**Background**

Households with a 900 mm wide, five-burner cooker against a wall need smoke, steam and grease drawn off. They want a wall-mounted chimney range hood with an arched glass canopy. Some kitchens have a 150 mm exhaust duct. Others have none, and the cleaned air must return to the room.

The maker is a sheet-metal appliance firm with its own moulding shop. Its press brake has straight punches that must be lifted out past folds already made. It cannot work toughened glass, so that arrives finished.

**Goals**

- Move at least 600 m³/h in free air at the highest of three speeds.
- Serve both kinds of kitchen, and close off a duct when the fan stops.
- Light the cooking surface.
- Put light, speeds and a resettable filter-washing reminder on the front, at no more than 4 N a press.
- Let one hand take out the washable grease filter without tools, with a pull of no more than 15 N.

**Constraints**

- 30,000 a year.
- Width 900 mm, to match the cooker; depth from the wall at most 550 mm.
- Outside the chimney, at most 130 mm high. The chimney may take 340 mm across and 310 mm from the wall.
- Reach ceilings 650 to 800 mm above the hood's lowest edge.
- At most 24 kg, hung on masonry by 5 mm screws in 8 mm plugs.
- A 50 N push, up or down, on a front corner of the canopy must neither unhook the hood nor leave a permanent bend.
- 220 V, 60 Hz, at most 400 W, from a 10 A NBR 14136 socket.
- With the grease filter out, a 12 mm finger probe entering from below must not reach the fan.
- The air is warm, wet and greasy.

**Design reasoning**

**What the wall and the canopy must carry**

1. **Pull on the wall.** I take the full 24 kg (235 N) at 240 mm from the wall, plus 50 N at 480 mm. That is 80 N·m. The upper screws sit about 360 mm above the body's lower edge, which bears on the wall, so together they see about 224 N of pull. Even with a 35 mm lever and only 50 mm of width working at each keyhole, the 2 mm steel hanger sees 118 MPa, which it takes. The wall's grip isn't shown: each 8 mm plug must be rated for 112 N of pull with 243 N downward.

2. **A push from below.** The hood weighs 21 kg (206 N), and its keyholes are 224 mm apart. An upward 50 N at a corner, 450 mm from the middle, shifts about 100 N from one keyhole to the other. Each has only 78 N left on it, so one would lift. Two 5 mm safety screws therefore go through the body's rear wall, reached through the filter opening. One of them then holds down 22 N.

**Where the fan goes**

3. **Fan in the chimney.** The alternative is to lay it flat under the canopy. The chosen fan measures 172 mm over its inlet guards, before any room for air, and only 130 mm is allowed there. Upright in a 270 x 268 mm steel box, it fits a 300 x 280 mm chimney.

4. **Two inlets.** A single 136 mm inlet has 145 cm². At 600 m³/h that means 11.5 m/s and 79 Pa of velocity pressure. A second inlet, even with the 96 mm motor standing in it, adds 73 cm² and brings this down to 7.6 m/s and 35 Pa. The wheel is 160 mm across its blades and 120 mm wide, with 36 forward-curved blades, and turns at 2,400 rpm.

5. **Guards.** The bars of both inlet grids leave 8 mm between rings, so the 12 mm probe stops there. The left grid also carries the motor on rubber bushes.

**Two ways out for the air**

6. **Duct.** A 149.4 mm spigot takes the 150 mm duct. Two 1.5 mm polypropylene flaps lie on a ledge inside it and lift at about 16 Pa (1,000 kg/m³ x 9.81 x 0.0015 m, plus a tenth because the ledge covers their rims). Pegs stop them at 85 degrees, so they fall shut.

7. **Return to the room.** The duct is left off and a 4 mm carbon felt goes above the grease mesh. Louvres of 208 cm² in the upper chimney let the air out. They clear the lower chimney once the upper one is raised 102 mm, which makes the hood 597 mm high. That is below the 650 mm minimum.

8. **Telescoping chimney.** Two 0.6 mm stainless sections nest with 0.8 mm clearance a side and reach 880 mm.

**Holding up 900 mm of glass**

9. **Glass.** It is 6 mm thick, toughened and bent before delivery. Its four 12 mm holes carry rubber grommets, and steel sleeves take the screw load. The glass rests on rubber pads and touches no metal.

10. **Cross rib under the top plate.** A 50 N corner load acts 315 mm outside the fan box's side, so it gives 15.8 N·m there. The 1 mm top plate alone, 412 mm deep, has a section modulus of 69 mm³ and would see 229 MPa, too much for this steel. A 2 mm plate would add 1.2 kg. A folded rib of about 0.15 kg, welded under the fan box's front wall, adds depth where the load passes.

**A filter that drops into one hand**

11. **Mesh.** Three punched aluminium sheets lie 0.9 mm apart with their holes offset, so the air must turn and grease meets metal. The frame opening is 298 x 221 mm, about 2.5 m/s at 600 m³/h.

12. **Latch.** Two latches would need two hands. Instead, two fixed tabs hold the left edge and one sprung bolt the right. The bolt frees after 4.1 mm and stops at 5.5 mm. The spring rate is about 1.04 N/mm with 3.5 mm of preload, which gives 7.9 N at release and 9.4 N at the stop, before friction.

**Buttons and mains**

13. **Five buttons.** They cover light, three speeds and reminder reset, 10 mm across at 16 mm pitch. The cap spring gives 1.3 N at full stroke and the switch 1.6 N, so a press takes 2.9 N.

14. **Electrics.** They sit on the fan box's top in a flame-retardant box under a steel cover. The board is to be varnished because returned air passes around it. Relay contacts are to be chained so that only one motor tap is live. The motor takes 319 W and the two LED lamps 4 W.

**Making it at 30,000 a year**

- Body and lamp panel: 0.8 mm 430 stainless, blanked, pierced and folded. The body's corners are welded and rebrushed.
- Chimneys: 0.6 mm 430 stainless, blanked and folded, with rolled front corners. The louvres are pierced in the flat blank.
- Fan box: 1 mm galvanised steel, folded on the brake. Its front corners are bevelled 15 mm so that the punch can close so deep a channel.
- Top plate, rib, box top, electrics cover and brackets: galvanised steel, blanked and formed.
- Fan casing, collar, flaps and felt keeper: moulded PP V0. Grids and impeller: PA6-GF30 V0. These need draft, and cored bosses where screws go.
- Board box: moulded PC-ABS V0. Switch unit: copolyester carrier, PBT-GF30 V0 cover and plated ABS caps.
- Latch: PA6 plate and case, acetal slider.
- Filter frame: 0.6 mm aluminium 3003-H14, soft enough to crimp over the mesh.
- Bought: glass, motor, lamps, driver, capacitor, cord, duct, grommets and fasteners.
- Ten screws clamp only thin sheet, too little to keep a preload under vibration. Six have serrated washers and four run in self-locking nuts.

**Assembly**

1. Weld studs and lamp brackets into the body.
2. Press nuts into the top plate; weld on the fan box, rib, back and hanger.
3. Close the switch unit, bolt it behind the fascia, then rivet the top plate to the body.
4. Mount the motor on its grid, then add casing, wheel and second grid.
5. Screw the blower and collar to the box top, and fit the top to the fan box.
6. Fit the electrics, wiring and cover, then the lamps and their panel. Test earth, insulation and all speeds.
7. Fit the pads and glass, then the filter.
8. On site, take out the filter, hang the hood, drive the safety screws, fit the duct or felt and the chimneys, and put the filter back.

**Check against the brief**

- 600 m³/h: to be tested. The estimate is 680 m³/h without duct or felt; either lowers it.
- Ducted and returned air: both provided. Flap leakage is to be tested.
- Light on the cooker: to be tested.
- Controls: met, 2.9 N of 4 N. The reminder's LED isn't in the model yet and must be added; its timing is to be tested.
- Filter pull: 9.4 N at most before friction, for which the 15 N limit leaves 5.6 N; to be measured. One-handed removal is to be tested.
- Volume: the processes suit 30,000 a year; not costed.
- Width and depth: met, 900 and 480 mm (550 allowed).
- Height outside the chimney: met, 109 of 130 mm. Chimney: met, 300 x 280 of 340 x 310 mm.
- Ceiling range: met, 597 mm with the louvres clear to 880 mm.
- Mass: met, 21 of 24 kg.
- 50 N at a corner: the safety screws stop unhooking. Bending is to be tested; I estimate 105 MPa and 5 mm of drop. At 100 N the sheet would be near yield.
- Supply: met by rating, 323 of 400 W at 220 V with the specified plug. The motor's specification must still name 60 Hz.
- Finger probe from below: met, 8 mm between the grid's rings.
- Warm, wet, greasy air: open. The motor's maker must confirm its enclosure and insulation for it, and the galvanised sheet's cut edges and welds need a damp test.

**Weak spots**

The model doesn't yet have the changes called for below: its lower chimney still has no screws, its latch, button carrier and caps are still in the old plastics, and its mains and 12 V cores still run side by side without sleeving.

- The lower chimney only stands in place, and the sections overlap by just 10 mm at 880 mm, though by 90 mm at the 800 mm asked for.
- The keyholes give no levelling, so a drilling template must be supplied. The filter has no gasket; the grease that slips round it must be measured to settle whether it needs one.
- The outlet has flaps but no grille, so it relies on the duct or chimney as its guard. Where there is no duct, a hand could lift that guard away, so the lower chimney must be held by screws before release.
- Latch, button carrier and caps are not flame-retardant grades. Above burners they must be before release; acetal has hardly any, so the slider needs another plastic. The filter's pull must be measured with it, and the caps' plating and the carrier's clearness checked.
- The earth stud's hold in 1 mm sheet needs a pull and torque test.
- A mains core runs beside a 12 V core in the board box with single insulation only. They need separating or sleeving before approval.

design.py (build123d, millimetres) builds the pieces and their assembly, and ends with product, the parts list, where each made piece names the folder of its shop programs. Its other words: bodies: what moves as one, the first standing still; joins: how the copies of a body hold; joints: a tree, each at 0 in the pose drawn; after: joints that move first; holds_by: the pair that keeps a setting, or hand, or load; stops: copies that meet at the end of a range; followers: pushed along until they touch; springs: their two ends; cables: drawn only; order: each copy with the way it comes from, and how far; show: about six seconds of the product at work; stands: false if it is held, hung or bolted down; mounted: what a wall, door or bench holds; comes_out: pulls right out; yearly: how many are made in a year; spec: the ratings, loads, sizes and flows of such a product; turn: leaves its place by turning. Part 1 of 2:

FILE: design.py
"""Wall chimney range hood, 90 cm, with an arched glass canopy. The hood's origin is the middle of its underside's rear edge."""

from math import asin, cos, degrees, pi, radians, sin, sqrt, tan

from build123d import *


SKIN, PLATE, THIN, THICK = 0.8, 1.0, 0.6, 2  # sheet gauges
RELIEF = 1.5  # beside a bend
DRAFT, LEAST_DRAFT = 1, 0.6  # degrees
WALL = 2  # of the small mouldings
PILOT, CLEAR = 2.7, 3.8  # holes for the 3.5 mm tapping screws
SMALL_PILOT, SMALL_CLEAR = 2.3, 3.2  # and for the 2.9 mm ones
CLINCH_HOLE, M4_CLEAR = 5.4, 4.8  # M4 screws in sheet go into clinch nuts
LOCK_WASHER_T = 0.5  # under the screws of the box top and the electrics cover

# Body and canopy: fascia, top plate and glass are arcs about one axis.
ARCH, CROWN = 1030, 60
BODY_W, BODY_D, SLOPE = 400, 415, 34
OPENING_W, OPENING_REAR, OPENING_FRONT = 325, -12, -352
LEDGE_Z, LEDGE_W, LEDGE_START, NOTCH_Z = 12.2, 8, 26, 4.5  # the filter's seat, 1.2 above it so that the bolt can snap in
LOCK_SCREWS, WALL_HOLE = [(-112, 32), (112, 32)], 5.5  # 5 mm safety screws through the rear wall keep the hood from lifting off its keyholes
TOP_W, THROAT_W, THROAT_D, THROAT_Y = 484, 232, 206, -122  # top plate and its air window
LOOM_AT, GROMMET_HOLE, LOOM_D = (100, -241), 16, 6  # where the lamps' and keys' sleeved loom passes it
RIB_W, RIB_Z, RIB_FLANGE, RIB_TABS, WELD_TAB = 440, 24, 12, (35, 100, 155, 205), 24  # cross rib under it
RIVETS = [(x, y) for x in (-232, 232) for y in (-40, -BODY_D / 2, 40 - BODY_D)]
GLASS_W, GLASS_D, GLASS_T, GLASS_GAP, GLASS_ROOM = 900, 480, 6, 3, 3
GLASS_SCREWS = [(x, y) for x in (-190, 190) for y in (-50, -220)]
PADS = [(x, y) for x in (-218, 218) for y in (-110, -360)]
PAD_W, PAD_L = 10, 60
BUSH_D, BUSH_H, BUSH_NECK, BUSH_L, BUSH_SQUEEZE = 16, GLASS_GAP, 10, 2.5, 0.5
GLASS_HOLE = 12
SPACER_D, SPACER_L, PENNY_T = 7, GLASS_T + 2 * BUSH_H, 1.2  # screws through bushes are tightened on a sleeve
LAMP_X, LAMP_Y, LAMP_D, LAMP_HOLE, PANEL_SCREW_X = 90, -304.5, 70, 58, 153
PANEL_W, PANEL_D = OPENING_W - 1, 94

# Buttons
BUTTON_D, BUTTON_Z, BUTTON_PITCH, BUTTON_OUT, SLEEVE_D = 10, 29.5, 16, 3.5, 12.4
BUTTONS = [(k - 2) * BUTTON_PITCH for k in range(5)]
SLEEVE_TOP, SWITCH_H, SWITCH_BODY, STROKE, FREE_PLAY = 4, 5, 3.5, 0.25, 0.25  # the play keeps a switch from standing pressed
PUSH = FREE_PLAY + STROKE
KEYS_L, KEYS_W, KEYS_H, KEYS_STUD_X, KEYS_COVER_H = 128, 24, 10.5, 45, 8
KEYS_PLUG_X, STUD_L, STUD_HOLE = 57.5, 25, 3.7
KEYS_SCREWS = [(-24, -8), (24, 8)]  # on the board; they close carrier, board and cover to one unit
CAP_FLOOR, CAP_BACK = 1.5 - BUTTON_OUT, SLEEVE_TOP + 1.2
CAP_SPRING_D, CAP_SPRING_WIRE, CAP_SPRING_FREE, CAP_SPRING_L = 5.2, 0.4, 13, KEYS_H - SWITCH_BODY - CAP_FLOOR
PCB = 1.6

# Grease filter and latch
FILTER_W, FILTER_D, FILTER_H, FILTER_Y, FILTER_RIM = 320, 243, 11, -134.5, 11
HEM, LIP = 7, 9
TAB_Y, TAB_W, TAB_L, TAB_LEAD = 75, 20, 5, 2.5
MESH_PITCH, MESH_TILE, MESH_TILES = 5, (10, 4), (6, 11)
DIAMOND = [(-1.75, 0), (0, -3.5), (1.75, 0), (0, 3.5)]
LAYER_SHIFT, CORE_SHIFT = MESH_PITCH / 6, -MESH_PITCH / 2  # each layer's holes lie a third of the pattern beyond the last one's
MESH_GAP, PIP_D = 0.9, 2  # pips on the middle layer hold the three apart
MESH_TOP = 4 * THIN + 2 * MESH_GAP
MESH_W, MESH_D = FILTER_W - 3, FILTER_D - MESH_TOP - THIN
FELT_T, KEEPER_T, KEEPER_H, KEEPER_PITCH, KEEPER_X = 4, 1.6, 10, 36.5, 142  # carbon felt and its keeper
GRIP_L, GRIP_W, GRIP_H, GRIP_CATCH = 32, 10, 15, 1.5  # the keeper's sprung grips
LATCH_X0, LATCH_X1, LATCH_W, LATCH_PROUD = 104, 152, 88, 1.2
SLIDER_X0, SLIDER_X1, SLIDER_W, SLIDER_TOP, SLIDER_TAIL = 122, 145, 36, 13, 5
BOLT_TIP, BOLT_Y, BOLT_W, BOLT_TRAVEL, BOLT_RAMP = 165, 7, 3, 5.5, 35  # the ramp in degrees from the upright
CASE_W, CASE_ROOF, LATCH_SCREWS = 68, SLIDER_TOP + 0.2, [(126, -26), (126, 26)]
SPRING_D, SPRING_WIRE, SPRING_FREE, SPRING_Z = 6, 0.6, 19.5, 6.1
WINDOW_X, WINDOW_L, WINDOW_W = (LATCH_X0 + WALL + SLIDER_X1) / 2, SLIDER_X1 - LATCH_X0 - WALL + 1, CASE_W - 9  # in the mesh
SPRING_L, SPRING_RIB_Y = SLIDER_X0 - LATCH_X0 - WALL, SPRING_D / 2 + 1.1
LATCH_STOP = SLIDER_X0 - SLIDER_TAIL - BOLT_TRAVEL
SWING, DRAW = 18, 60  # degrees until the frame meets the body, and mm by which it is then drawn clear

# Chimneys
CHIMNEY_W, CHIMNEY_D, CHIMNEY_R, CHIMNEY_TOP, CHIMNEY_FLANGE = 300, 280, 20, 455, 10
NEST, CHIMNEY_STROKE = THIN + 0.8, 385  # the upper section stands inside the lower one and rises to 880 overall
DIMPLE_Y, DIMPLE_Z, DIMPLE_D, DIMPLE_H = -20, 440, 9, 1.5

# Fan box
BOX_W, BOX_D, BOX_FLANGE, LID_Z, LID_SKIRT, LID_UPSTAND = 270, 268, 15, 324, 18, 12
BOX_REAR, BOX_CORNER, HANGER_H, HANGER_TOP = THICK + PLATE, 15, 102, 372
LID_TOP = LID_Z + PLATE
LID_SCREWS = [(y, LID_Z - 10) for y in (-60, -210)]

# Blower, about its shaft: x toward the wall, y up, z to the right
WHEEL_D, WHEEL_BORE, WHEEL_W, BLADES, BLADE_TIP = 160, 136, 120, 36, 1.2  # at 2400 rpm it gives 680 m3/h against the hood's own 280 Pa
DISC_Z, DISC_T, RING_T, HUB_D, HUB_BORE, SHAFT_D, SHAFT_FLAT, SEAT_L = 17, 3, 3, 14, 6.1, 10, 8.5, 9
THRUST_T = 2  # the washer between the shaft's shoulder and the hub
SCROLL_HALF, SCROLL_WALL, SEAM = 70, 2.5, 3
SCROLL_START, SCROLL_ARCS, TONGUE_R = (-6, 93), (98, 113, 125), 8
NECK_FRONT, NECK_REAR, NECK_TOP, FLANGE_T = 24, 134, 118, 3
WHEEL_Y, WHEEL_Z = -154, LID_Z - NECK_TOP
GRID_Z, GRID_H, GRID_EAR_R, GRID_EAR_T, GRID_PITCH, GRID_BAR = 76, 10, 82, 4.5, 10, 2
MOTOR_D, MOTOR_L, MOTOR_SCREW_R, MOTOR_PAD = 96, 80, 28.5, GLASS_T
MOTOR_Z = BUSH_H - GRID_Z
COLLAR_Y, COLLAR_D, COLLAR_H, COLLAR_T = -84, 149.4, 45, 2.5  # spigot for a 150 mm duct
COLLAR_SCREWS = [(x, y) for x in (-93, 93) for y in (-36, 36)]
DUCT_SCREW_Z = 21
SEAT_Z, SEAT_T, SEAT_R, BORE_R = 32, 2, 68.5, COLLAR_D / 2 - 3  # the ledge in the collar on which the flaps lie
FLAP_T, FLAP_Y, FLAP_PIN, FLAP_OPEN = 1.5, 2.7, 2.4, 85
FLAP_Z = SEAT_Z + FLAP_T

# Electrics, about the middle of their box
TRAY_L, TRAY_W, TRAY_H, TRAY_Y, POST_H = 236, 88, 44, -217, 12
TRAY_SCREWS, TRAY_SPACER_L = [(-56, -24), (96, 24)], 4  # tightened on steel sleeves, so that the plastic bears no preload
COVER_SCREWS, COVER_H = [(-127.5, 0), (127.5, 0)], TRAY_H + 1
BOARD_L, BOARD_W, BOARD_X = 116, 72, -56
BOARD_HOLES = [(x, y) for x in (-53, 53) for y in (-31, 31)]
MAINS_Y, MAINS_PITCH, DRIVER_PLUG_PITCH = 27, 7.5, 7.92
PLUGS = {"mains": (52, 12.5), "driver": (16.5, MAINS_Y), "motor": (-21, MAINS_Y), "capacitor": (-38.5, MAINS_Y),
         "12 V": (50, -14), "lamps": (39, -14), "keys": (-44, -30)}  # pin 1 of each, on the board
DRIVER_AT, DRIVER_PITCH, CAPACITOR_AT, CAPACITOR_EAR = (66, -25), 69, (56, 22), 29.5
GROMMETS, EARTH_AT, CORD_X, CORD_Z = [(14, 2), (14, -28)], (92, 6), 104, 22

LOW = (Align.CENTER, Align.CENTER, Align.MIN)
HIGH = (Align.CENTER, Align.CENTER, Align.MAX)
LEAN, SLIGHT = tan(radians(DRAFT)), tan(radians(LEAST_DRAFT))


def on_arch(x, y, lift=0):
    """A place on the top plate, with z square to it."""
    return Pos(0, y, CROWN - ARCH) * Rot(0, degrees(asin(x / ARCH)), 0) * Pos(0, 0, ARCH + lift)


def arch(lift=0):
    """All that lies under the top plate's face."""
    return Pos(0, -BODY_D / 2, CROWN - ARCH) * Rot(90, 0, 0) * Solid.make_cylinder(ARCH + lift, 2 * GLASS_D, Plane.XY.offset(-GLASS_D))


def block(xs, ys, zs):
    return Solid.make_box(*(abs(b - a) for a, b in (xs, ys, zs)), Plane((min(xs), min(ys), min(zs))))


def around(radius, count=3):
    return [(radius * cos(a), radius * sin(a)) for a in (pi / 2 + 2 * pi * k / count for k in range(count))]


def fold(points, t, plane, start, end, radii=None):
    """Bent sheet: one face runs through the points and the metal lies to their left. Inside radii are t unless given."""
    near = [Vector(p) for p in points]
    ways = [(b - a).normalized() for a, b in zip(near, near[1:])]
    left = [Vector(-w.Y, w.X) for w in ways]
    far = [p + (a + b) * (t / (1 + a.dot(b))) for p, a, b in zip(near, left[:1] + left, left + left[-1:])]
    with BuildPart() as sheet:
        with BuildSketch(plane.offset(start)) as section:
            Polygon(*near, *far[::-1], align=None)
            for k, r in enumerate(radii or [t] * (len(points) - 2), 1):
                inner, outer = (far, near) if ways[k - 1].cross(ways[k]).Z > 0 else (near, far)
                fillet(section.vertices().sort_by_distance(inner[k])[0], r)
                fillet(section.vertices().sort_by_distance(outer[k])[0], r + t)
        extrude(amount=end - start)
    return sheet.part


def both_ways(points):
    """A symmetric line from its right half."""
    return [(-x, y) for x, y in reversed(points)] + points


def boss(d, height):
    return Solid.make_cone(d / 2 + height * LEAN, d / 2, height)


def cored(d, depth):
    """A moulded hole on z = 0, drafted about its mean diameter."""
    return Solid.make_cone((d - depth * SLIGHT) / 2, (d + depth * SLIGHT) / 2, depth)


def tub(length, width, height, corner, floor=0):
    """A drafted block on z = 0, of the given size at its top."""
    with BuildPart() as shape:
        with BuildSketch(Plane.XY.offset(height)):
            RectangleRounded(length, width, corner)
        extrude(amount=-height, taper=DRAFT)
        if floor:
            fillet(shape.edges().group_by(Axis.Z)[0], floor)
    return shape.part


# ---------------------------------------------------------------- body and canopy

def make_body():
    """The four corner seams and their reliefs are TIG welded shut and rebrushed after folding; the beads are left out"""
    half, slope, seat = BODY_W / 2, radians(SLOPE), on_arch(RIVETS[-1][0], 0, -PLATE - 0.05)
    corner = Axis((half, 0, 0), (cos(slope), 0, sin(slope))).intersect(Plane(seat))
    tip = (seat * Pos(-8, 0, 0)).position
    face, bend, edge = OPENING_W / 2 - 2 * SKIN, half - 2 * RELIEF, SKIN + 0.3
    with BuildPart() as body:
        add(fold(both_ways([(half, 0), (corner.X, corner.Z), (tip.X, tip.Z)]), SKIN, Plane.XZ, edge, BODY_D - edge))
        for y in (0, -BODY_D):
            add(block((-bend - RELIEF, bend + RELIEF), (y - 3 * SKIN, y + 3 * SKIN), (0, SKIN)), mode=Mode.SUBTRACT)
        add(fold([(-BODY_D, 3), (-BODY_D, 0), (0, 0), (0, 3)], SKIN, Plane.YZ, -bend, bend))
        with BuildSketch(Plane.XZ, Plane.XZ.offset(BODY_D - SKIN)) as ends:  # rear wall and fascia
            Polygon(*both_ways([(half + z / tan(slope), z) for z in (2 * SKIN, 2 * CROWN)]), align=None)
            with Locations((0, CROWN - ARCH)):
                Circle(ARCH, mode=Mode.INTERSECT)
            fillet(ends.vertices().group_by(Axis.Y)[-1], 1)
        extrude(amount=SKIN)
        with Locations(Plane.XZ.offset(BODY_D)), Locations([(x, BUTTON_Z) for x in BUTTONS]):
            Cylinder(SLEEVE_D / 2 + 0.2, 4 * SKIN, mode=Mode.SUBTRACT)
        with Locations(Plane.XZ), Locations(LOCK_SCREWS):  # reached through the filter's opening
            Cylinder(WALL_HOLE / 2, 4 * SKIN, mode=Mode.SUBTRACT)
        add(block((-OPENING_W / 2, OPENING_W / 2), (OPENING_FRONT, OPENING_REAR), (0, SKIN)), mode=Mode.SUBTRACT)
        ledge = fold([(face - LEDGE_W, LEDGE_Z), (face, LEDGE_Z), (face, 0), (face + 5, 0)], SKIN, Plane.XZ, LEDGE_START, FILTER_D - OPENING_REAR)
        add([ledge, ledge.mirror(Plane.YZ)])
        with Locations((-face, FILTER_Y - TAB_Y, NOTCH_Z), (-face, FILTER_Y + TAB_Y, NOTCH_Z), (face, FILTER_Y, NOTCH_Z)):
            Box(3 * LEDGE_W, TAB_W + 2, LEDGE_Z, align=LOW, mode=Mode.SUBTRACT)  # notches for the filter's tabs and bolt
        with Locations([on_arch(x, y) for x, y in RIVETS]):
            Cylinder(3.3 / 2, 6, mode=Mode.SUBTRACT)
    return body.part


def make_top_plate():
    with BuildPart() as plate:
        with BuildSketch():
            with Locations((0, -BODY_D / 2)):
                RectangleRounded(TOP_W, BODY_D - 2 * SKIN - 1, 2)
            with Locations((0, THROAT_Y)):
                RectangleRounded(THROAT_W, THROAT_D, 10, mode=Mode.SUBTRACT)
        extrude(amount=2 * CROWN)
        add(arch(), mode=Mode.INTERSECT)
        add(arch(-PLATE), mode=Mode.SUBTRACT)
        for places, d in ((RIVETS, 3.3), (GLASS_SCREWS, CLINCH_HOLE), ([LOOM_AT], GROMMET_HOLE)):
            with Locations([on_arch(x, y) for x, y in places]):
                Cylinder(d / 2, 6, mode=Mode.SUBTRACT)
    return plate.part


def make_cross_rib():
    """Spot welded under the fan box's front wall; it carries the body's sides and the canopy in to the box"""
    rear = PLATE - BOX_D
    tab = fold([(BOX_FLANGE, 0), (0, 0), (0, -5)], PLATE, Plane.YZ, -WELD_TAB / 2, WELD_TAB / 2)
    with BuildPart() as rib:
        add(fold([(rear - RIB_FLANGE, RIB_Z), (rear, RIB_Z), (rear, CROWN)], PLATE, Plane.YZ, -RIB_W / 2, RIB_W / 2))
        add(arch(-PLATE - 3), mode=Mode.INTERSECT)
        add([on_arch(s * x, -BOX_D, -PLATE - 0.05) * tab for x in RIB_TABS for s in (-1, 1)])
    return rib.part


def make_canopy():
    with BuildPart() as glass:
        with BuildSketch(Plane.XY.offset(-CROWN)) as plan:
            with Locations((0, -GLASS_ROOM)):  # clear of the wall
                Rectangle(GLASS_W, GLASS_D - GLASS_ROOM, align=(Align.CENTER, Align.MAX))
            fillet(plan.vertices().group_by(Axis.Y)[0], 15)
            fillet(plan.vertices().group_by(Axis.Y)[-1], 5)
            RectangleRounded(CHIMNEY_W + 2 * GLASS_ROOM, 2 * (CHIMNEY_D + GLASS_ROOM), CHIMNEY_R + GLASS_ROOM, mode=Mode.SUBTRACT)
        extrude(amount=3 * CROWN)
        add(arch(GLASS_GAP + GLASS_T), mode=Mode.INTERSECT)
        add(arch(GLASS_GAP), mode=Mode.SUBTRACT)
        with Locations([on_arch(x, y) for x, y in GLASS_SCREWS]):
            Cylinder(GLASS_HOLE / 2, 4 * GLASS_T, mode=Mode.SUBTRACT)
    return glass.part


def make_glass_pad():
    with BuildPart() as pad:
        with BuildSketch():
            RectangleRounded(PAD_W, PAD_L, 2)
        extrude(amount=GLASS_GAP)
    return pad.part


def make_rubber_bush():
    """Used in pairs in the motor's mounts. Drawn free: the flange is squeezed by a seventh."""
    with BuildPart() as bush:
        Cylinder(BUSH_D / 2, BUSH_H + BUSH_SQUEEZE, align=LOW)
        Cylinder(BUSH_NECK / 2, BUSH_L, align=HIGH)
        Hole(SPACER_D / 2)
    return bush.part


def make_lamp_panel():
    with BuildPart() as panel:
        add(fold(both_ways([(PANEL_D / 2, 0), (PANEL_D / 2, FILTER_H)]), SKIN, Plane.YZ, -PANEL_W / 2, PANEL_W / 2))
        for x, d in ((LAMP_X, LAMP_HOLE), (PANEL_SCREW_X, M4_CLEAR)):
            with Locations((-x, 0), (x, 0)):
                Hole(d / 2)
    return panel.part


def make_lamp_bracket():
    """Spot welded inside the body; the lamp panel is screwed up against it"""
    with BuildPart() as bracket:
        with BuildSketch():
            with Locations((9, 0)):
                RectangleRounded(34, 60, 4)
            Circle(CLINCH_HOLE / 2, mode=Mode.SUBTRACT)
        extrude(amount=PLATE)
    return bracket.part


# ---------------------------------------------------------------- chimneys

def chimney(inset, bottom):
    half = CHIMNEY_W / 2 - inset
    line = both_ways([(half, inset - CHIMNEY_D), (half, -inset), (half - CHIMNEY_FLANGE, -inset)])
    corner = CHIMNEY_R - inset - THIN
    return fold(line, THIN, Plane.XY, bottom, CHIMNEY_TOP, [THIN, corner, corner, THIN])


def make_lower_chimney():
    with BuildPart() as lower:
        add(chimney(0, 0))
        add(arch(), mode=Mode.SUBTRACT)
    return lower.part


def make_upper_chimney():
    inside = Plane.YZ.offset(CHIMNEY_W / 2 - NEST - THIN)
    with BuildPart() as upper:
        add(chimney(NEST, CROWN))
        with BuildSketch(Plane.YZ):  # outlets for recirculated air
            with Locations((-CHIMNEY_D / 2, CHIMNEY_TOP - 60)), GridLocations(54, 11, 4, 8):
                SlotOverall(48, 7)
        extrude(amount=CHIMNEY_W, both=True, mode=Mode.SUBTRACT)
        dimple = inside * Pos(DIMPLE_Y, DIMPLE_Z, -DIMPLE_H) * Solid.make_cone(DIMPLE_D / 2, DIMPLE_D / 2 + DIMPLE_H, DIMPLE_H)
        add([dimple, dimple.mirror(Plane.YZ)])  # sinks the screw heads, so that the sections nest
        add([Pos(THIN, 0, 0) * dimple, (Pos(THIN, 0, 0) * dimple).mirror(Plane.YZ)], mode=Mode.SUBTRACT)
        with Locations(Plane.YZ), Locations((DIMPLE_Y, DIMPLE_Z)):
            Cylinder(3.4 / 2, CHIMNEY_W, mode=Mode.SUBTRACT)
    return upper.part


BRACKET_X = CHIMNEY_W / 2 - NEST - THIN - DIMPLE_H


def make_chimney_bracket():
    """Steps round the chimneys' rear flanges"""
    line = both_ways([(-130, 0), (-130, -9), (-BRACKET_X, -9), (-BRACKET_X, DIMPLE_Y - 9)])
    with BuildPart() as bracket:
        add(fold(line, PLATE, Plane.XY, -12, 12))
        with BuildSketch(Plane.XZ), Locations((-100, 0), (100, 0)):
            SlotOverall(16, WALL_HOLE)  # for 5 mm wall screws
        extrude(amount=PLATE, mode=Mode.SUBTRACT)
        with Locations(Plane.YZ), Locations((DIMPLE_Y, 0)):
            Cylinder(4.2 / 2, CHIMNEY_W, mode=Mode.SUBTRACT)
    return bracket.part


# ---------------------------------------------------------------- fan box

def make_fan_box():
    """Its front corners are bevelled, so that the brake can close so deep a channel. Feet along the sides and over the cross rib are spot welded."""
    half, seat = BOX_W / 2, on_arch(BOX_W / 2 - BOX_FLANGE / 2, 0)
    heel = Axis((half, 0, 0), (0, 0, 1)).intersect(Plane(seat))
    toe = (seat * Pos(-BOX_FLANGE / 2, 0, 0)).position
    plan = both_ways([(half - BOX_CORNER, -BOX_D), (half, BOX_CORNER - BOX_D), (half, -BOX_REAR), (half - BOX_FLANGE, -BOX_REAR)])
    with BuildPart() as box:
        add(fold(plan, PLATE, Plane.XY, heel.Z + 3, LID_Z - PLATE))
        add(arch(), mode=Mode.SUBTRACT)
        foot = fold([(toe.X, toe.Z), (half, heel.Z), (half, heel.Z + 5)], PLATE, Plane.XZ, BOX_REAR + 4, BOX_D - BOX_CORNER - 4)
        add([foot, foot.mirror(Plane.YZ)])
        with Locations([(s * half, -BOX_D, heel.Z) for s in (-1, 1)]):  # lets the brake's punch end above the feet
            Box(2 * (half - RIB_TABS[1]) - WELD_TAB - RELIEF, 2 * (BOX_CORNER + 4), 8, align=LOW, mode=Mode.SUBTRACT)
        with Locations([on_arch(s * RIB_TABS[1], -BOX_D) for s in (-1, 1)]):
            Box(WELD_TAB + 2 * RELIEF, 4 * PLATE, 8, mode=Mode.SUBTRACT)
            add(fold([(0, 6), (0, 0), (BOX_FLANGE, 0)], PLATE, Plane.YZ, -WELD_TAB / 2, WELD_TAB / 2))
        with Locations(Plane.YZ), Locations(LID_SCREWS):
            Cylinder(CLINCH_HOLE / 2, BOX_W, mode=Mode.SUBTRACT)
    return box.part


def make_box_back():
    with BuildPart() as back:
        with BuildSketch(Plane.XZ.offset(THICK)) as outline:
            Rectangle(BOX_W, LID_Z + LID_UPSTAND, align=(Align.CENTER, Align.MIN))
            with Locations((0, CROWN - ARCH)):
                Circle(ARCH, mode=Mode.SUBTRACT)
            fillet(outline.vertices(), 3)
        extrude(amount=PLATE)
    return back.part

def make_hanger():
    with BuildPart() as hanger:
        with BuildSketch(Plane.XZ):
            with Locations((0, HANGER_TOP - HANGER_H / 2)):
                RectangleRounded(BOX_W, HANGER_H, 3)
            with Locations((-112, HANGER_TOP - 27), (112, HANGER_TOP - 27)):  # keyholes for 5 mm wall screws
                Circle(6, mode=Mode.SUBTRACT)
                with Locations((0, 7)):
                    SlotCenterToCenter(14, WALL_HOLE, rotation=90, mode=Mode.SUBTRACT)
        extrude(amount=THICK)
    return hanger.part


def make_box_top():
    half, low = BOX_W / 2, LID_Z - LID_SKIRT
    with BuildPart() as top:
        add(fold(both_ways([(half, LID_Z), (half, low)]), PLATE, Plane.XZ, BOX_REAR + 2 * PLATE + RELIEF, BOX_D - PLATE - RELIEF))
        add(fold([(-BOX_D, low), (-BOX_D, LID_Z), (-BOX_REAR, LID_Z), (-BOX_REAR, LID_Z + LID_UPSTAND)], PLATE, Plane.YZ, PLATE + RELIEF - half, half - PLATE - RELIEF))
        with BuildSketch(Plane.XY.offset(LID_Z)):
            with Locations((0, WHEEL_Y + (NECK_FRONT + NECK_REAR) / 2)):
                RectangleRounded(2 * (SCROLL_HALF - SCROLL_WALL), NECK_REAR - NECK_FRONT, 20)
            with Locations((0, COLLAR_Y)), Locations(COLLAR_SCREWS):
                Circle(CLEAR / 2)
            for places, d in ((GROMMETS, GROMMET_HOLE), ([EARTH_AT], 4), (TRAY_SCREWS + COVER_SCREWS, CLINCH_HOLE)):
                with Locations((0, TRAY_Y)), Locations(places):
                    Circle(d / 2)
        extrude(amount=PLATE, mode=Mode.SUBTRACT)
        with Locations(Plane.YZ), Locations(LID_SCREWS):
            Cylinder(M4_CLEAR / 2, 2 * BOX_W, mode=Mode.SUBTRACT)
    return top.part


def make_electrics_cover():
    x, y = TRAY_L / 2 + 1, TRAY_W / 2 + 1
    with BuildPart() as cover:
        add(fold(both_ways([(x, COVER_H), (x, 0), (BOX_W / 2 - 1, 0)]), SKIN, Plane.XZ, SKIN + RELIEF - y, y - SKIN - RELIEF))
        add(fold(both_ways([(y, COVER_H), (y, 1)]), SKIN, Plane.YZ, SKIN + RELIEF - x, x - SKIN - RELIEF))
        with Locations(COVER_SCREWS):
            Hole(M4_CLEAR / 2)
        with BuildSketch(Plane.XZ), Locations((CORD_X, 0)):  # passes the cord's bushing
            SlotCenterToCenter(2 * CORD_Z, 17, rotation=90)
        extrude(amount=-TRAY_W, mode=Mode.SUBTRACT)
    return cover.part


# ---------------------------------------------------------------- blower

def scroll_room(grow, height):
    """The spiral air room from the seam outward, grown by a wall; its neck runs on past the flange."""
    with BuildPart() as room:
        with BuildSketch():
            with BuildLine():
                start = Vector(SCROLL_START) + (0, grow)
                spiral = Line((NECK_FRONT - TONGUE_R, start.Y), start)
                for radius in SCROLL_ARCS:
                    spiral = JernArc(spiral @ 1, spiral % 1, radius + grow, 90)
                tongue = JernArc((NECK_FRONT - TONGUE_R, start.Y), (1, 0), TONGUE_R - grow, 90)
                Polyline(spiral @ 1, (NECK_REAR + grow, NECK_TOP + 10), (NECK_FRONT - grow, NECK_TOP + 10), tongue @ 1)
            make_face()
        extrude(amount=height, dir=(0, 0, 1), taper=DRAFT)
        if height > SEAM:
            fillet(room.edges().group_by(Axis.Z)[-1], 2 + grow)
    return room.part


def scroll_lugs():
    """Places of the screws across the seam, with x pointing away from the wall."""
    out, (r1, r2, r3) = SCROLL_WALL + 6, SCROLL_ARCS
    first = Vector(SCROLL_START) - (0, r1)
    centres = (first, first + (r2 - r1, 0), first + (r2 - r1, r3 - r2))
    return [Pos(c) * Rot(0, 0, 135 + 90 * k) * Pos(r + out, 0) for k, (c, r) in enumerate(zip(centres, SCROLL_ARCS))] + [Pos(NECK_REAR + out, 70)]


def scroll_half(lug_h, lug_hole):
    inner, bell = SCROLL_HALF - SCROLL_WALL, 6
    reach = COLLAR_SCREWS[-1][0] + 8
    with BuildPart() as half:
        add([scroll_room(SCROLL_WALL, SCROLL_HALF), scroll_room(SCROLL_WALL + SEAM, SEAM)])
        with Locations(scroll_lugs()):
            add(boss(8, lug_h))
            add(block((-6, 0), (-3, 3), (0, SEAM)))
        with BuildSketch(Plane.YZ.offset(NECK_FRONT - 12)):  # the flange that lies under the box top
            Polygon((NECK_TOP, 0), (NECK_TOP, reach), (NECK_TOP - FLANGE_T, reach), (NECK_TOP - FLANGE_T - reach * SLIGHT, 0), align=None)
        extrude(amount=NECK_REAR - NECK_FRONT + 22)
        with BuildSketch(Plane.XZ.offset(-NECK_TOP)):
            Polygon((NECK_FRONT - 12, 0), (NECK_FRONT - 12 + reach * LEAN, reach), (NECK_REAR + 10 - reach * LEAN, reach), (NECK_REAR + 10, 0),
                    (NECK_REAR + 20, 0), (NECK_REAR + 20, 2 * reach), (0, 2 * reach), (0, 0), align=None)
        extrude(amount=FLANGE_T + 2, mode=Mode.SUBTRACT)
        for x in (COLLAR_Y - WHEEL_Y + y + side for y in {y for _, y in COLLAR_SCREWS} for side in (-6, 6)):  # gussets beside the flange's screws
            with BuildSketch(Plane.XY.offset(inner)), Locations((x, NECK_TOP - 1)):
                Rectangle(2.4, 24, align=(Align.CENTER, Align.MAX))
            with BuildSketch(Plane.XY.offset(reach - 1)), Locations((x, NECK_TOP - 1)):
                Rectangle(1.6, FLANGE_T, align=(Align.CENTER, Align.MAX))
            loft()
        add(scroll_room(0, inner), mode=Mode.SUBTRACT)
        split(bisect_by=Plane.XZ.offset(-NECK_TOP))
        Hole(WHEEL_BORE / 2 + bell)
        with BuildSketch(Plane.XZ), Locations((WHEEL_BORE / 2 + bell, SCROLL_HALF - bell)):  # bell mouth
            Circle(bell)
            Circle(bell - SCROLL_WALL, mode=Mode.SUBTRACT)
            Rectangle(bell, bell, align=(Align.MAX, Align.MIN), mode=Mode.INTERSECT)
        revolve(axis=Axis.Z)
        with Locations([(x, y, SCROLL_HALF) for x, y in around(GRID_EAR_R)]):
            add(boss(8, GRID_Z - SCROLL_HALF))
            Hole(PILOT / 2)
        with Locations(scroll_lugs()):
            add(cored(lug_hole, lug_h), mode=Mode.SUBTRACT)
        with Locations([Pos(y + COLLAR_Y - WHEEL_Y, NECK_TOP, x) * Rot(90, 0, 0) for x, y in COLLAR_SCREWS if x > 0]):
            Cylinder(CLEAR / 2, 4 * FLANGE_T, mode=Mode.SUBTRACT)
    return half.part


def make_right_scroll():
    return scroll_half(11, PILOT)


def make_left_scroll():
    return scroll_half(SEAM, CLEAR).mirror(Plane.XY)


def make_inlet_grid():
    """Guards an inlet; the left one also carries the motor."""
    rings = [MOTOR_SCREW_R + GRID_PITCH * k for k in range(-2, 5)]
    bar = both_ways([(GRID_BAR / 2, 0), (GRID_BAR / 2 - GRID_H * LEAN, GRID_H)])
    with BuildPart() as grid:
        with BuildSketch(Plane.XZ), Locations([(r, 0) for r in rings]):
            Polygon(*bar, align=None)
        revolve(axis=Axis.Z)
        for k in range(12):
            start = 0 if k % 4 == 0 else rings[1]
            with BuildSketch(Plane.XZ.rotated((0, 0, 30 * k)).offset(start)):
                Polygon(*bar, align=None)
            extrude(amount=rings[-1] - start)
        with BuildSketch(), PolarLocations(GRID_EAR_R - 3.5, 3, start_angle=90):
            RectangleRounded(21, 18, 3)
        extrude(amount=GRID_EAR_T, taper=DRAFT)
        with PolarLocations((MOTOR_SCREW_R + GRID_EAR_R + 3) / 2, 3, start_angle=90), Locations([Pos(0, y, GRID_H) * Rot(180, 0, 0) for y in (-6.5, 6.5)]):
            add(tub(GRID_EAR_R + 3 - MOTOR_SCREW_R, 3, GRID_H, 1))  # double arms from the motor's mounts to the ears
        with Locations(around(GRID_EAR_R)):
            add(cored(CLEAR, GRID_EAR_T), mode=Mode.SUBTRACT)
        with Locations(around(MOTOR_SCREW_R)):
            add(boss(BUSH_D + 6, GRID_H))
            with Locations((0, 0, MOTOR_PAD)):
                add(cored(BUSH_D + 2, GRID_H - MOTOR_PAD), mode=Mode.SUBTRACT)
            add(cored(BUSH_NECK + 0.2, MOTOR_PAD), mode=Mode.SUBTRACT)
    return grid.part


def blade_section(z, t):
    """Forward curved: radial at the bore, leaning 40 degrees into the turn at the rim."""
    radius = 17
    nose = degrees((t - BLADE_TIP) / 2 / radius)  # draft on the inner edge
    with BuildSketch(Plane.XY.offset(z)) as section:
        with BuildLine():
            arcs = [CenterArc((WHEEL_BORE / 2, radius), radius + side * t / 2, -90 - nose, 68 + nose) for side in (-1, 1)]
            Line(arcs[0] @ 0, arcs[1] @ 0)
            Line(arcs[0] @ 1, arcs[1] @ 1)
        make_face()
    return section.sketch


def make_impeller():
    rim, end = WHEEL_D / 2, WHEEL_W / 2
    with BuildPart() as blade:
        for root, tip in ((DISC_Z, -end), (DISC_Z + DISC_T, end)):
            loft([blade_section(root, BLADE_TIP + 2 * SLIGHT * abs(tip - root)), blade_section(tip, BLADE_TIP)])
        Cylinder(rim, WHEEL_W, rotation=(0, 0, 180), mode=Mode.INTERSECT)
    with BuildPart() as wheel:
        with BuildSketch(Plane.XZ):
            Polygon((3.5, DISC_Z), (rim, DISC_Z), (rim, DISC_Z + DISC_T), (HUB_D / 2 + 1.5, DISC_Z + DISC_T), (HUB_D / 2 + 0.4, DISC_Z + DISC_T + 1.5),
                    (HUB_D / 2 - 0.1, end), (HUB_BORE / 2, end), align=None)
            for s in (-1, 1):  # the end rings lie outside the blades, so that the mould draws
                Polygon((rim, s * end), (rim + 4, s * end), (rim + 4, s * (end - RING_T + 0.6)), (rim, s * (end - RING_T)), align=None)
        revolve(axis=Axis.Z)
        with PolarLocations(0, BLADES):
            add(blade.part)
        with BuildSketch(Plane.XY.offset(DISC_Z)):  # keyed by the shaft's flat
            Circle(SHAFT_D / 2 + 0.05)
            split(bisect_by=Plane.YZ.offset(SHAFT_FLAT - SHAFT_D / 2 + 0.05), keep=Keep.BOTTOM)
        extrude(amount=SEAT_L, mode=Mode.SUBTRACT)
    return wheel.part


def make_outlet_collar():
    """Two non-return flaps lie on its ledge, one each side of the cross bar."""
    r = COLLAR_D / 2
    bore, under = r - COLLAR_T, SEAT_Z - SEAT_T
    with BuildPart() as collar:
        with BuildSketch():
            RectangleRounded(2 * COLLAR_SCREWS[-1][0] + 16, COLLAR_D + 6, 12)
            Circle(bore + 1, mode=Mode.SUBTRACT)
        extrude(amount=COLLAR_T)
        with BuildSketch(Plane.XZ):
            Polygon((bore, 0), (r, 0), (r - COLLAR_H * SLIGHT, COLLAR_H), (BORE_R + (COLLAR_H - SEAT_Z) * SLIGHT, COLLAR_H), (BORE_R, SEAT_Z),
                    (SEAT_R, SEAT_Z), (SEAT_R, under), (bore - under * SLIGHT, under), align=None)
        revolve(axis=Axis.Z)
        with BuildSketch(Plane.YZ):
            Polygon(*both_ways([(WALL / 2, under), (WALL / 2, SEAT_Z), (WALL / 2 - (COLLAR_H - SEAT_Z) * SLIGHT, COLLAR_H)]), align=None)
        extrude(amount=BORE_R + 1, both=True)
        with Locations((0, 0, DUCT_SCREW_Z - 4)), PolarLocations(r - 3.7, 2):  # pads for the duct's screws
            add(tub(5, 7.6, under - DUCT_SCREW_Z + 4.5, 1))
        with Locations(COLLAR_SCREWS):
            add(boss(8, 11))
            add(cored(PILOT, 11), mode=Mode.SUBTRACT)
        add(collar_holes(1) + collar_holes(-1), mode=Mode.SUBTRACT)
    return collar.part


def collar_holes(side):
    """Through the wall on that side: a duct screw's pilot and the bearings of the flaps' pins."""
    holes = [(PILOT, SEAT_R - 1, 0, DUCT_SCREW_Z)] + [(FLAP_PIN + 0.4, BORE_R - 1, y, FLAP_Z) for y in (-FLAP_Y, FLAP_Y)]
    return [Solid.make_cylinder(d / 2, COLLAR_D, Plane((side * x, y, z), z_dir=(side, 0, 0))) for d, x, y, z in holes]


def make_outlet_flap():
    """About its hinge, lying shut. It is bowed to spring its pins into the collar; its peg meets the cross bar short of upright, so that it falls shut."""
    peg_y, peg_d, lean = 7, 2, radians(FLAP_OPEN)
    peg_h = (FLAP_Y - WALL / 2 + (peg_y - peg_d / 2) * cos(lean)) / sin(lean)
    with BuildPart() as flap:
        with BuildSketch():
            with Locations((0, -FLAP_Y)):
                Circle(BORE_R - 0.8)
            split(bisect_by=Plane.XZ, keep=Keep.BOTTOM)
        extrude(amount=-FLAP_T)
        Cylinder(FLAP_PIN / 2, 2 * (BORE_R + 2), rotation=(0, 90, 0))
        with Locations((0, peg_y)):
            add(boss(peg_d, peg_h))
    return flap.part


# ---------------------------------------------------------------- electrics

def tray_room():
    return Pos(0, 0, WALL) * tub(TRAY_L - 2 * WALL, TRAY_W - 2 * WALL, TRAY_H - WALL, 3, 1)


def cord_hole():
    """Round with two flats, for the strain relief bushing."""
    with BuildPart() as hole:
        with BuildSketch(Plane.XZ), Locations((CORD_X, CORD_Z)):
            Circle(6)
            Rectangle(12, 10.8, mode=Mode.INTERSECT)
        extrude(amount=-2 * TRAY_W)
    return hole.part


DRIVER_SCREWS = [(DRIVER_AT[0] + s * DRIVER_PITCH / 2, DRIVER_AT[1]) for s in (-1, 1)]
CAPACITOR_SCREW = (CAPACITOR_AT[0] - CAPACITOR_EAR, CAPACITOR_AT[1])
BOARD_SCREWS = [(BOARD_X + x, y) for x, y in BOARD_HOLES]


def make_board_box():
    with BuildPart() as box:
        add(tub(TRAY_L, TRAY_W, TRAY_H, 3 + WALL, 1 + WALL))
        add([tray_room(), cord_hole()], mode=Mode.SUBTRACT)
        for places, d, pilot in ((BOARD_SCREWS, 6, SMALL_PILOT), (DRIVER_SCREWS + [CAPACITOR_SCREW], 7.5, PILOT)):
            with Locations([(x, y, WALL) for x, y in places]):
                add(boss(d, POST_H - WALL))
                add(Pos(0, 0, -1) * cored(pilot, POST_H - WALL + 1), mode=Mode.SUBTRACT)
        with Locations((CAPACITOR_AT[0] + 12, CAPACITOR_AT[1], WALL)):  # carries the capacitor's far end
            add(boss(2.6, POST_H - WALL))
        with Locations([(x, y, WALL) for x, y in TRAY_SCREWS]):
            add(boss(SPACER_D + 2 * WALL + 0.5, TRAY_SPACER_L - WALL))
        with Locations(TRAY_SCREWS):
            add(cored(SPACER_D + 0.5, TRAY_SPACER_L), mode=Mode.SUBTRACT)
        for places, d in ((GROMMETS, GROMMET_HOLE + 6), ([EARTH_AT], 14)):
            with Locations(places):
                Hole(d / 2)
    return box.part


def circuit_board(length, width, *holes):
    with BuildPart() as board:
        with BuildSketch():
            RectangleRounded(length, width, 3)
            for places, d in holes:
                with Locations(places):
                    Circle(d / 2, mode=Mode.SUBTRACT)
        extrude(amount=PCB)
    return board.part


KEYS_STUDS = [(-KEYS_STUD_X, 0), (KEYS_STUD_X, 0)]


def make_main_board():
    return circuit_board(BOARD_L, BOARD_W, (BOARD_HOLES, SMALL_CLEAR))


def make_switch_board():
    return circuit_board(KEYS_L, KEYS_W, (KEYS_STUDS, STUD_HOLE), (KEYS_SCREWS, SMALL_CLEAR))


def carrier_room():
    """With a notch at the right end for the cable's plug."""
    return Pos(0, 0, WALL) * tub(KEYS_L - 2 * WALL, KEYS_W - 2 * WALL, KEYS_H - WALL, 1, 0.6) + Pos(KEYS_L / 2, 0, 4) * tub(12, 12, KEYS_H - 4, 1)


def make_button_carrier():
    """Clear, so that the reminder's LED lights the ring round the fifth button. z = 0 lies on the fascia's back."""
    with BuildPart() as carrier:
        add(tub(KEYS_L, KEYS_W, KEYS_H, 3))
        add(carrier_room(), mode=Mode.SUBTRACT)
        with Locations([(x, 0, -1) for x in BUTTONS]):
            Cylinder(SLEEVE_D / 2, SLEEVE_TOP + 1, align=LOW)
            chamfer(carrier.edges().group_by(Axis.Z)[0], 0.3)
            Hole(BUTTON_D / 2 + 0.2)
        with Locations([(x, -y, WALL) for x, y in KEYS_SCREWS]):
            add(boss(6, KEYS_H - WALL))
            add(cored(SMALL_PILOT, KEYS_H - WALL), mode=Mode.SUBTRACT)
        with Locations(KEYS_STUDS):
            add(boss(9, KEYS_H))
            Hole(2.7)
            with Locations((0, 0, WALL)):
                Cone(2.7, 2.7 + KEYS_H * LEAN, KEYS_H, align=LOW, mode=Mode.SUBTRACT)
    return carrier.part


def make_switch_cover():
    """Its rim backs the switch board against the buttons' push"""
    with BuildPart() as cover:
        add(tub(KEYS_L, KEYS_W, KEYS_COVER_H, 3))
        add(Pos(0, 0, 1.5) * tub(KEYS_L - 3, KEYS_W - 3, KEYS_COVER_H - 1.5, 1.5, 0.6), mode=Mode.SUBTRACT)
        for places, d, hole in ((KEYS_STUDS, 7, STUD_HOLE), (KEYS_SCREWS, 6.4, SMALL_CLEAR)):
            with Locations(places):
                add(boss(d, KEYS_COVER_H))
                add(cored(hole, KEYS_COVER_H), mode=Mode.SUBTRACT)
    return cover.part


def make_button_cap():
    r, face, back, tip = BUTTON_D / 2, -BUTTON_OUT, CAP_BACK, KEYS_H - SWITCH_H - FREE_PLAY
    with BuildPart() as cap:
        with BuildSketch(Plane.XZ) as section:
            Polygon((0, face), (r - 0.08, face), (r, SLEEVE_TOP), (r + 1.2, SLEEVE_TOP), (r + 1.2, back), (r - 1.2, back), (r - 1.3, CAP_FLOOR),
                    (1.6, CAP_FLOOR), (1.5, tip), (0, tip), align=None)
            fillet(section.vertices().group_by(Axis.Y)[0].sort_by(Axis.X)[-1], 1.2)
        revolve(axis=Axis.Z)
    return cap.part


# ---------------------------------------------------------------- filters and latch

def make_filter_frame(crimped=True):
    """The front and rear hems clamp the mesh; the side lips meet the body's ledges and hold the felt's keeper. The notch in the right wall bears the bolt."""
    x, y, hem_h = FILTER_W / 2, FILTER_D / 2, MESH_TOP + THIN
    across, along = x - 2 * THIN - RELIEF, y - hem_h / 2 - RELIEF
    with BuildPart() as tab:
        add(fold([(-x - TAB_L, NOTCH_Z), (-x, NOTCH_Z), (-x, 2)], THIN, Plane.XZ, -TAB_W / 2, TAB_W / 2))
        chamfer(tab.edges().filter_by(Axis.Z).group_by(Axis.X)[0], TAB_LEAD)
    with BuildPart() as frame:
        if crimped:
            with BuildSketch(Plane.YZ), Locations((0, hem_h / 2)):
                SlotOverall(FILTER_D, hem_h)
                SlotOverall(FILTER_D - 2 * THIN, hem_h - 2 * THIN, mode=Mode.SUBTRACT)
                Rectangle(FILTER_D - hem_h - 2 * HEM, hem_h, align=(Align.CENTER, Align.MIN), mode=Mode.SUBTRACT)
            extrude(amount=across, both=True)
            add(fold(both_ways([(x, 0), (x, FILTER_H), (x - LIP, FILTER_H)]), THIN, Plane.XZ, -along, along))
        else:
            add(fold(both_ways([(y, 0), (y, hem_h / 2 + pi / 4 * (hem_h - THIN) + HEM)]), THIN, Plane.YZ, -across, across, [hem_h / 2 - THIN] * 2))
            add(fold(both_ways([(x, 0), (x, FILTER_H + LIP + (0.75 * pi - 4) * THIN)]), THIN, Plane.XZ, -along, along))
        with Locations((-x, -TAB_Y, NOTCH_Z - 1.5), (-x, TAB_Y, NOTCH_Z - 1.5), (x, 0, NOTCH_Z - 0.2)):
            Box(3 * LIP, TAB_W + 2 * RELIEF, 2 * FILTER_H, align=LOW, mode=Mode.SUBTRACT)
        with Locations((0, -TAB_Y), (0, TAB_Y)):
            add(tab.part)
        with BuildSketch():
            RectangleRounded(FILTER_W - 2 * FILTER_RIM, FILTER_D - 2 * FILTER_RIM, 1)
        extrude(amount=THIN, mode=Mode.SUBTRACT)
    return frame.part


def mesh_tiles(shift):
    """Middles of the groups of holes; none lie behind the latch."""
    (nx, ny), (w, h) = MESH_TILES, (n * MESH_PITCH for n in MESH_TILE)
    tiles = [((i - (nx - 1) / 2) * w - MESH_PITCH / 4, (j - (ny - 1) / 2) * h) for j in range(ny) for i in range(nx)]
    return [(x, y + shift) for x, y in tiles if x < LATCH_X0 or abs(y) > LATCH_W / 2]


def perforated(shift):
    nx, ny = MESH_TILE
    tile = [Vector(i - (nx - 1) / 2 + j % 2 / 2, j - (ny - 1) / 2) * MESH_PITCH for j in range(ny) for i in range(nx)]
    holes = [Wire.make_polygon([p + middle + corner for corner in DIAMOND]) for middle in mesh_tiles(shift) for p in tile]
    window = Pos(WINDOW_X, 0) * Wire.make_rect(WINDOW_L, WINDOW_W)
    return Solid.extrude(Face(Wire.make_rect(MESH_W, MESH_D), [window, *holes]), (0, 0, THIN))


def make_mesh_layer():
    """The two outer layers, the upper one turned over. With the core they leave 1 % of the field open straight through: the air has to weave."""
    return perforated(LAYER_SHIFT)


def mesh_pips():
    """Round the margin and beside the latch, facing up (1) and down (-1) in turn."""
    rows = [row for s in (-1, 1) for row in ([(25 * k, s * (MESH_D / 2 - 2.8)) for k in range(-6, 7)], [(s * (MESH_W / 2 - 4), 30 * k) for k in range(-3, 4)],
                                             [(WINDOW_X + 18 * k, s * CASE_W / 2) for k in (-1, 0, 1)])]
    return [(x, y, (-1) ** k) for row in rows for k, (x, y) in enumerate(row)]


def make_mesh_core():
    pip = Solid.make_cone(PIP_D / 2 + MESH_GAP, PIP_D / 2, MESH_GAP)
    places = [Pos(x, y, THIN / 2) * Rot(90 - 90 * way, 0, 0) for x, y, way in mesh_pips()]
    return perforated(CORE_SHIFT) + [at * Pos(0, 0, THIN / 2) * pip for at in places] - [at * Pos(0, 0, -THIN / 2) * pip for at in places]

def make_carbon_filter():
    """It is fitted only for recirculation, when the duct is left off; both are drawn"""
    with BuildPart() as felt:
        with BuildSketch():
            RectangleRounded(FILTER_W - 6, FILTER_D - 2 * HEM - 6, 5)
            with Locations((FILTER_W / 2, 0)):
                RectangleRounded(FILTER_W - 2 * LATCH_X0 + 2, CASE_W + 2, 3, mode=Mode.SUBTRACT)
        extrude(amount=FELT_T)
    return felt.part


KEEPER_LIP = FILTER_H - THIN - MESH_TOP - FELT_T  # from the felt up to the frame's lips


def make_felt_keeper():
    """A grid that holds the whole felt down against the suction. Four sprung grips snap under the frame's lips; two are pinched to free it"""
    half, edge, root = KEEPER_T / 2, 3 * KEEPER_PITCH, 2 * KEEPER_PITCH
    arm, beside, tip = FILTER_W / 2 - LIP - 0.4 - half, LATCH_X0 - 3, root - GRIP_L

    def rib(x0, x1, y0, y1, height=KEEPER_H):
        with BuildPart() as bar:
            with BuildSketch(Plane.XY.offset(KEEPER_LIP)) as parting, Locations(((x0 + x1) / 2, (y0 + y1) / 2)):
                Rectangle(x1 - x0 + KEEPER_T, y1 - y0 + KEEPER_T)
            extrude(amount=height - KEEPER_LIP, taper=LEAST_DRAFT)
            extrude(parting.sketch, amount=-KEEPER_LIP)
        return bar.part

    with BuildPart() as grip:
        add([rib(arm, arm, tip, root), rib(arm, arm, tip, tip + GRIP_W, GRIP_H)])
        with BuildSketch(Plane.XZ.offset(-tip)), Locations((arm + half, 0)):
            Polygon((0, 0), (GRIP_CATCH + 0.4, KEEPER_LIP - 0.5), (GRIP_CATCH + 0.4, KEEPER_LIP), (0, KEEPER_LIP), align=None)
        extrude(amount=-GRIP_W)
        mirror(about=Plane.YZ)
    with BuildPart() as keeper:
        add([rib(-x, x, y, y) for x, y in ((KEEPER_X, KEEPER_PITCH), (arm, root), (KEEPER_X, edge))])
        add([rib(KEEPER_X, KEEPER_X, KEEPER_PITCH, edge), grip.part])
        mirror(about=Plane.XZ)
        add([rib(-KEEPER_X, beside, 0, 0), *[rib(x, x, -edge, edge) for x in (-KEEPER_X, -20, beside)]])
    return keeper.part


def make_latch_plate():
    """Its right edge laps under the frame's rim, and so carries that side of the frame. Its window follows the finger over the whole stroke."""
    left, right = SLIDER_X0 + WALL - BOLT_TRAVEL - 0.5, SLIDER_X1 - WALL
    with BuildPart() as plate:
        with BuildSketch(Plane.XY.offset(THIN)):
            with Locations(((LATCH_X0 + LATCH_X1) / 2, 0)):
                RectangleRounded(LATCH_X1 - LATCH_X0, LATCH_W, 3)
            with Locations(((left + right) / 2, 0)):
                RectangleRounded(right - left, SLIDER_W - 2 * WALL, 3, mode=Mode.SUBTRACT)
        extrude(amount=-THIN - LATCH_PROUD)
        add(block((FILTER_W / 2 - FILTER_RIM - 0.5, LATCH_X1), (-LATCH_W, LATCH_W), (0, THIN)), mode=Mode.SUBTRACT)
        add(block((LATCH_X0 + WALL + 0.5, LATCH_STOP - 0.5), (-0.6, 0.6), (THIN, SPRING_Z - SPRING_D / 2 - 0.1)))  # under the spring
        with Locations([(x, y, THIN) for x, y in LATCH_SCREWS]):
            add(boss(6.2, CASE_ROOF - THIN))
            add(cored(SMALL_PILOT, CASE_ROOF - THIN), mode=Mode.SUBTRACT)
    return plate.part


def make_latch_case():
    """Its rim clamps the mesh on the plate; its ribs guide and stop the slider, and keep the spring straight"""
    x0, x1, depth, over_spring = LATCH_X0 + WALL, SLIDER_X1, CASE_ROOF - MESH_TOP, SPRING_Z + SPRING_D / 2 + 0.3
    roof = Pos((x0 + x1) / 2, 0, CASE_ROOF) * Rot(180, 0, 0)
    with BuildPart() as case:
        add(roof * Pos(0, 0, -WALL) * tub(x1 - x0 + 2 * WALL, CASE_W, depth + WALL, 3))
        add(roof * tub(x1 - x0, CASE_W - 2 * WALL, depth, 1), mode=Mode.SUBTRACT)
        for y, z, end in ((SLIDER_W / 2 + 1, MESH_TOP, x1 + 0.5), (SPRING_RIB_Y, MESH_TOP, LATCH_STOP), (0, over_spring, SLIDER_X0 - BOLT_TRAVEL - 0.5)):
            with Locations([((x0 - 0.5 + end) / 2, side, z) for side in sorted({-y, y})]):
                add(tub(end - x0 + 0.5, 1.4, CASE_ROOF - z, 0.3))
        add(block((x1 - 1, x1 + 2 * WALL), (-BOLT_Y - BOLT_W, BOLT_Y + BOLT_W), (0, CASE_ROOF - 0.9)), mode=Mode.SUBTRACT)
        with Locations(LATCH_SCREWS):
            Hole(SMALL_CLEAR / 2, depth=2 * CASE_ROOF)
    return case.part


def slider_pocket():
    top = SLIDER_TOP - WALL
    return Pos((SLIDER_X0 + SLIDER_X1) / 2, 0, top) * Rot(180, 0, 0) * tub(SLIDER_X1 - SLIDER_X0 - 2 * WALL, SLIDER_W - 2 * WALL, top - THIN, 2)


def make_latch_slider():
    """A finger pocket, a bolt with two ramped ribs, and a tail that shuts the plate's window and cradles the spring."""
    floor, tail, ramp = THIN + 0.2, SLIDER_X0 - SLIDER_TAIL, radians(BOLT_RAMP)
    with BuildPart() as slider:
        with BuildSketch(Plane.XY.offset(floor)), Locations(((SLIDER_X0 + SLIDER_X1) / 2, 0)):
            RectangleRounded(SLIDER_X1 - SLIDER_X0 + 0.1, SLIDER_W, 3)
        extrude(amount=SLIDER_TOP - floor, taper=DRAFT)
        with BuildSketch(Plane.XY.offset(NOTCH_Z)), Locations([((SLIDER_X1 - 1 + BOLT_TIP) / 2, s * BOLT_Y) for s in (-1, 1)]):
            Rectangle(BOLT_TIP - SLIDER_X1 + 1, BOLT_W)
        extrude(amount=SLIDER_TOP - 1 - NOTCH_Z, taper=DRAFT)
        add(block((SLIDER_X1 - 1, BOLT_TIP), (-BOLT_Y, BOLT_Y), (NOTCH_Z, NOTCH_Z + WALL)))
        split(bisect_by=Plane((BOLT_TIP, 0, NOTCH_Z + 0.6), z_dir=(-cos(ramp), 0, -sin(ramp))))
        add(block((tail, SLIDER_X0 + WALL), (1 - SLIDER_W / 2, SLIDER_W / 2 - 1), (floor, SPRING_Z - SPRING_D / 2 - 0.1)))
        with BuildSketch(Plane.XY.offset(floor + WALL)), Locations([(tail, s * SPRING_RIB_Y) for s in (-1, 1)]):
            Rectangle(SLIDER_TAIL + 1, 1.6, align=(Align.MIN, Align.CENTER))
        extrude(amount=SPRING_Z, taper=LEAST_DRAFT)
        add(slider_pocket(), mode=Mode.SUBTRACT)
    return slider.part


def sleeve(outer, bore, length):
    with BuildPart() as tube:
        Cylinder(outer / 2, length, align=LOW)
        Hole(bore / 2)
    return tube.part


def make_latch_spring():
    return sleeve(SPRING_D, SPRING_D - 2 * SPRING_WIRE, SPRING_L)


def make_cap_spring():
    return sleeve(CAP_SPRING_D, CAP_SPRING_D - 2 * CAP_SPRING_WIRE, CAP_SPRING_L)


# ---------------------------------------------------------------- bought parts

def turned(points):
    with BuildPart() as shape:
        with BuildSketch(Plane.XZ):
            Polygon(*points, align=None)
        revolve(axis=Axis.Z)
    return shape.part


def screw(d, length, head, height, point=0.4):
    with BuildPart() as shape:
        add(turned([(0, -length), (max(d / 2 - point / 2, 0.3), -length), (d / 2, point - length), (d / 2, 0),
                    (head / 2, 0), (head / 2, height / 2), (head / 3, height), (0, height)]))
        with Locations((0, 0, height)):
            Box(head / 2, d / 5, height, mode=Mode.SUBTRACT)
            Box(d / 5, head / 2, height, mode=Mode.SUBTRACT)
    return shape.part


def nut(d, flats, height):
    with BuildPart() as shape:
        with BuildSketch():
            RegularPolygon(flats / 2, 6, major_radius=False)
            Circle(d / 2, mode=Mode.SUBTRACT)
        extrude(amount=height)
    return shape.part


def clinch_nut(d, shank, body, height):
    return turned([(d / 2, -0.9), (shank / 2, -0.9), (shank / 2, 0), (body / 2, 0), (body / 2, height), (d / 2, height)])


def clinch_lock_nut(d, shank, body, height):
    """Three dents pinch its thread on the screw. It locks from behind, where a washer would raise the head."""
    with BuildPart() as shape:
        add(clinch_nut(d, shank, body, height))
        with Locations((0, 0, height)), PolarLocations(body / 2, 3):
            Cylinder(d / 5, height, mode=Mode.SUBTRACT)
    return shape.part


def make_lock_washer():
    """Drawn pressed flat. Its teeth bite into head and sheet, and so also earth the sheet."""
    with BuildPart() as washer:
        add(sleeve(8, 4.3, LOCK_WASHER_T))
        with PolarLocations(4, 11):
            Box(2, 0.3, 3 * LOCK_WASHER_T, mode=Mode.SUBTRACT)
    return washer.part


def make_rivet():
    grip = PLATE + SKIN + 0.05
    return turned([(1, 1.3), (3.35, 0.45), (3.35, 0), (1.6, 0), (1.6, -grip), (2.3, -grip), (2.3, -grip - 1.3), (1.7, -grip - 3.2), (0, -grip - 3.2), (0, 0.4), (1, 0.4)])


MOTOR_LEAD = (-8.7, -32.4)  # where its cable leaves the rear shell, between two spokes
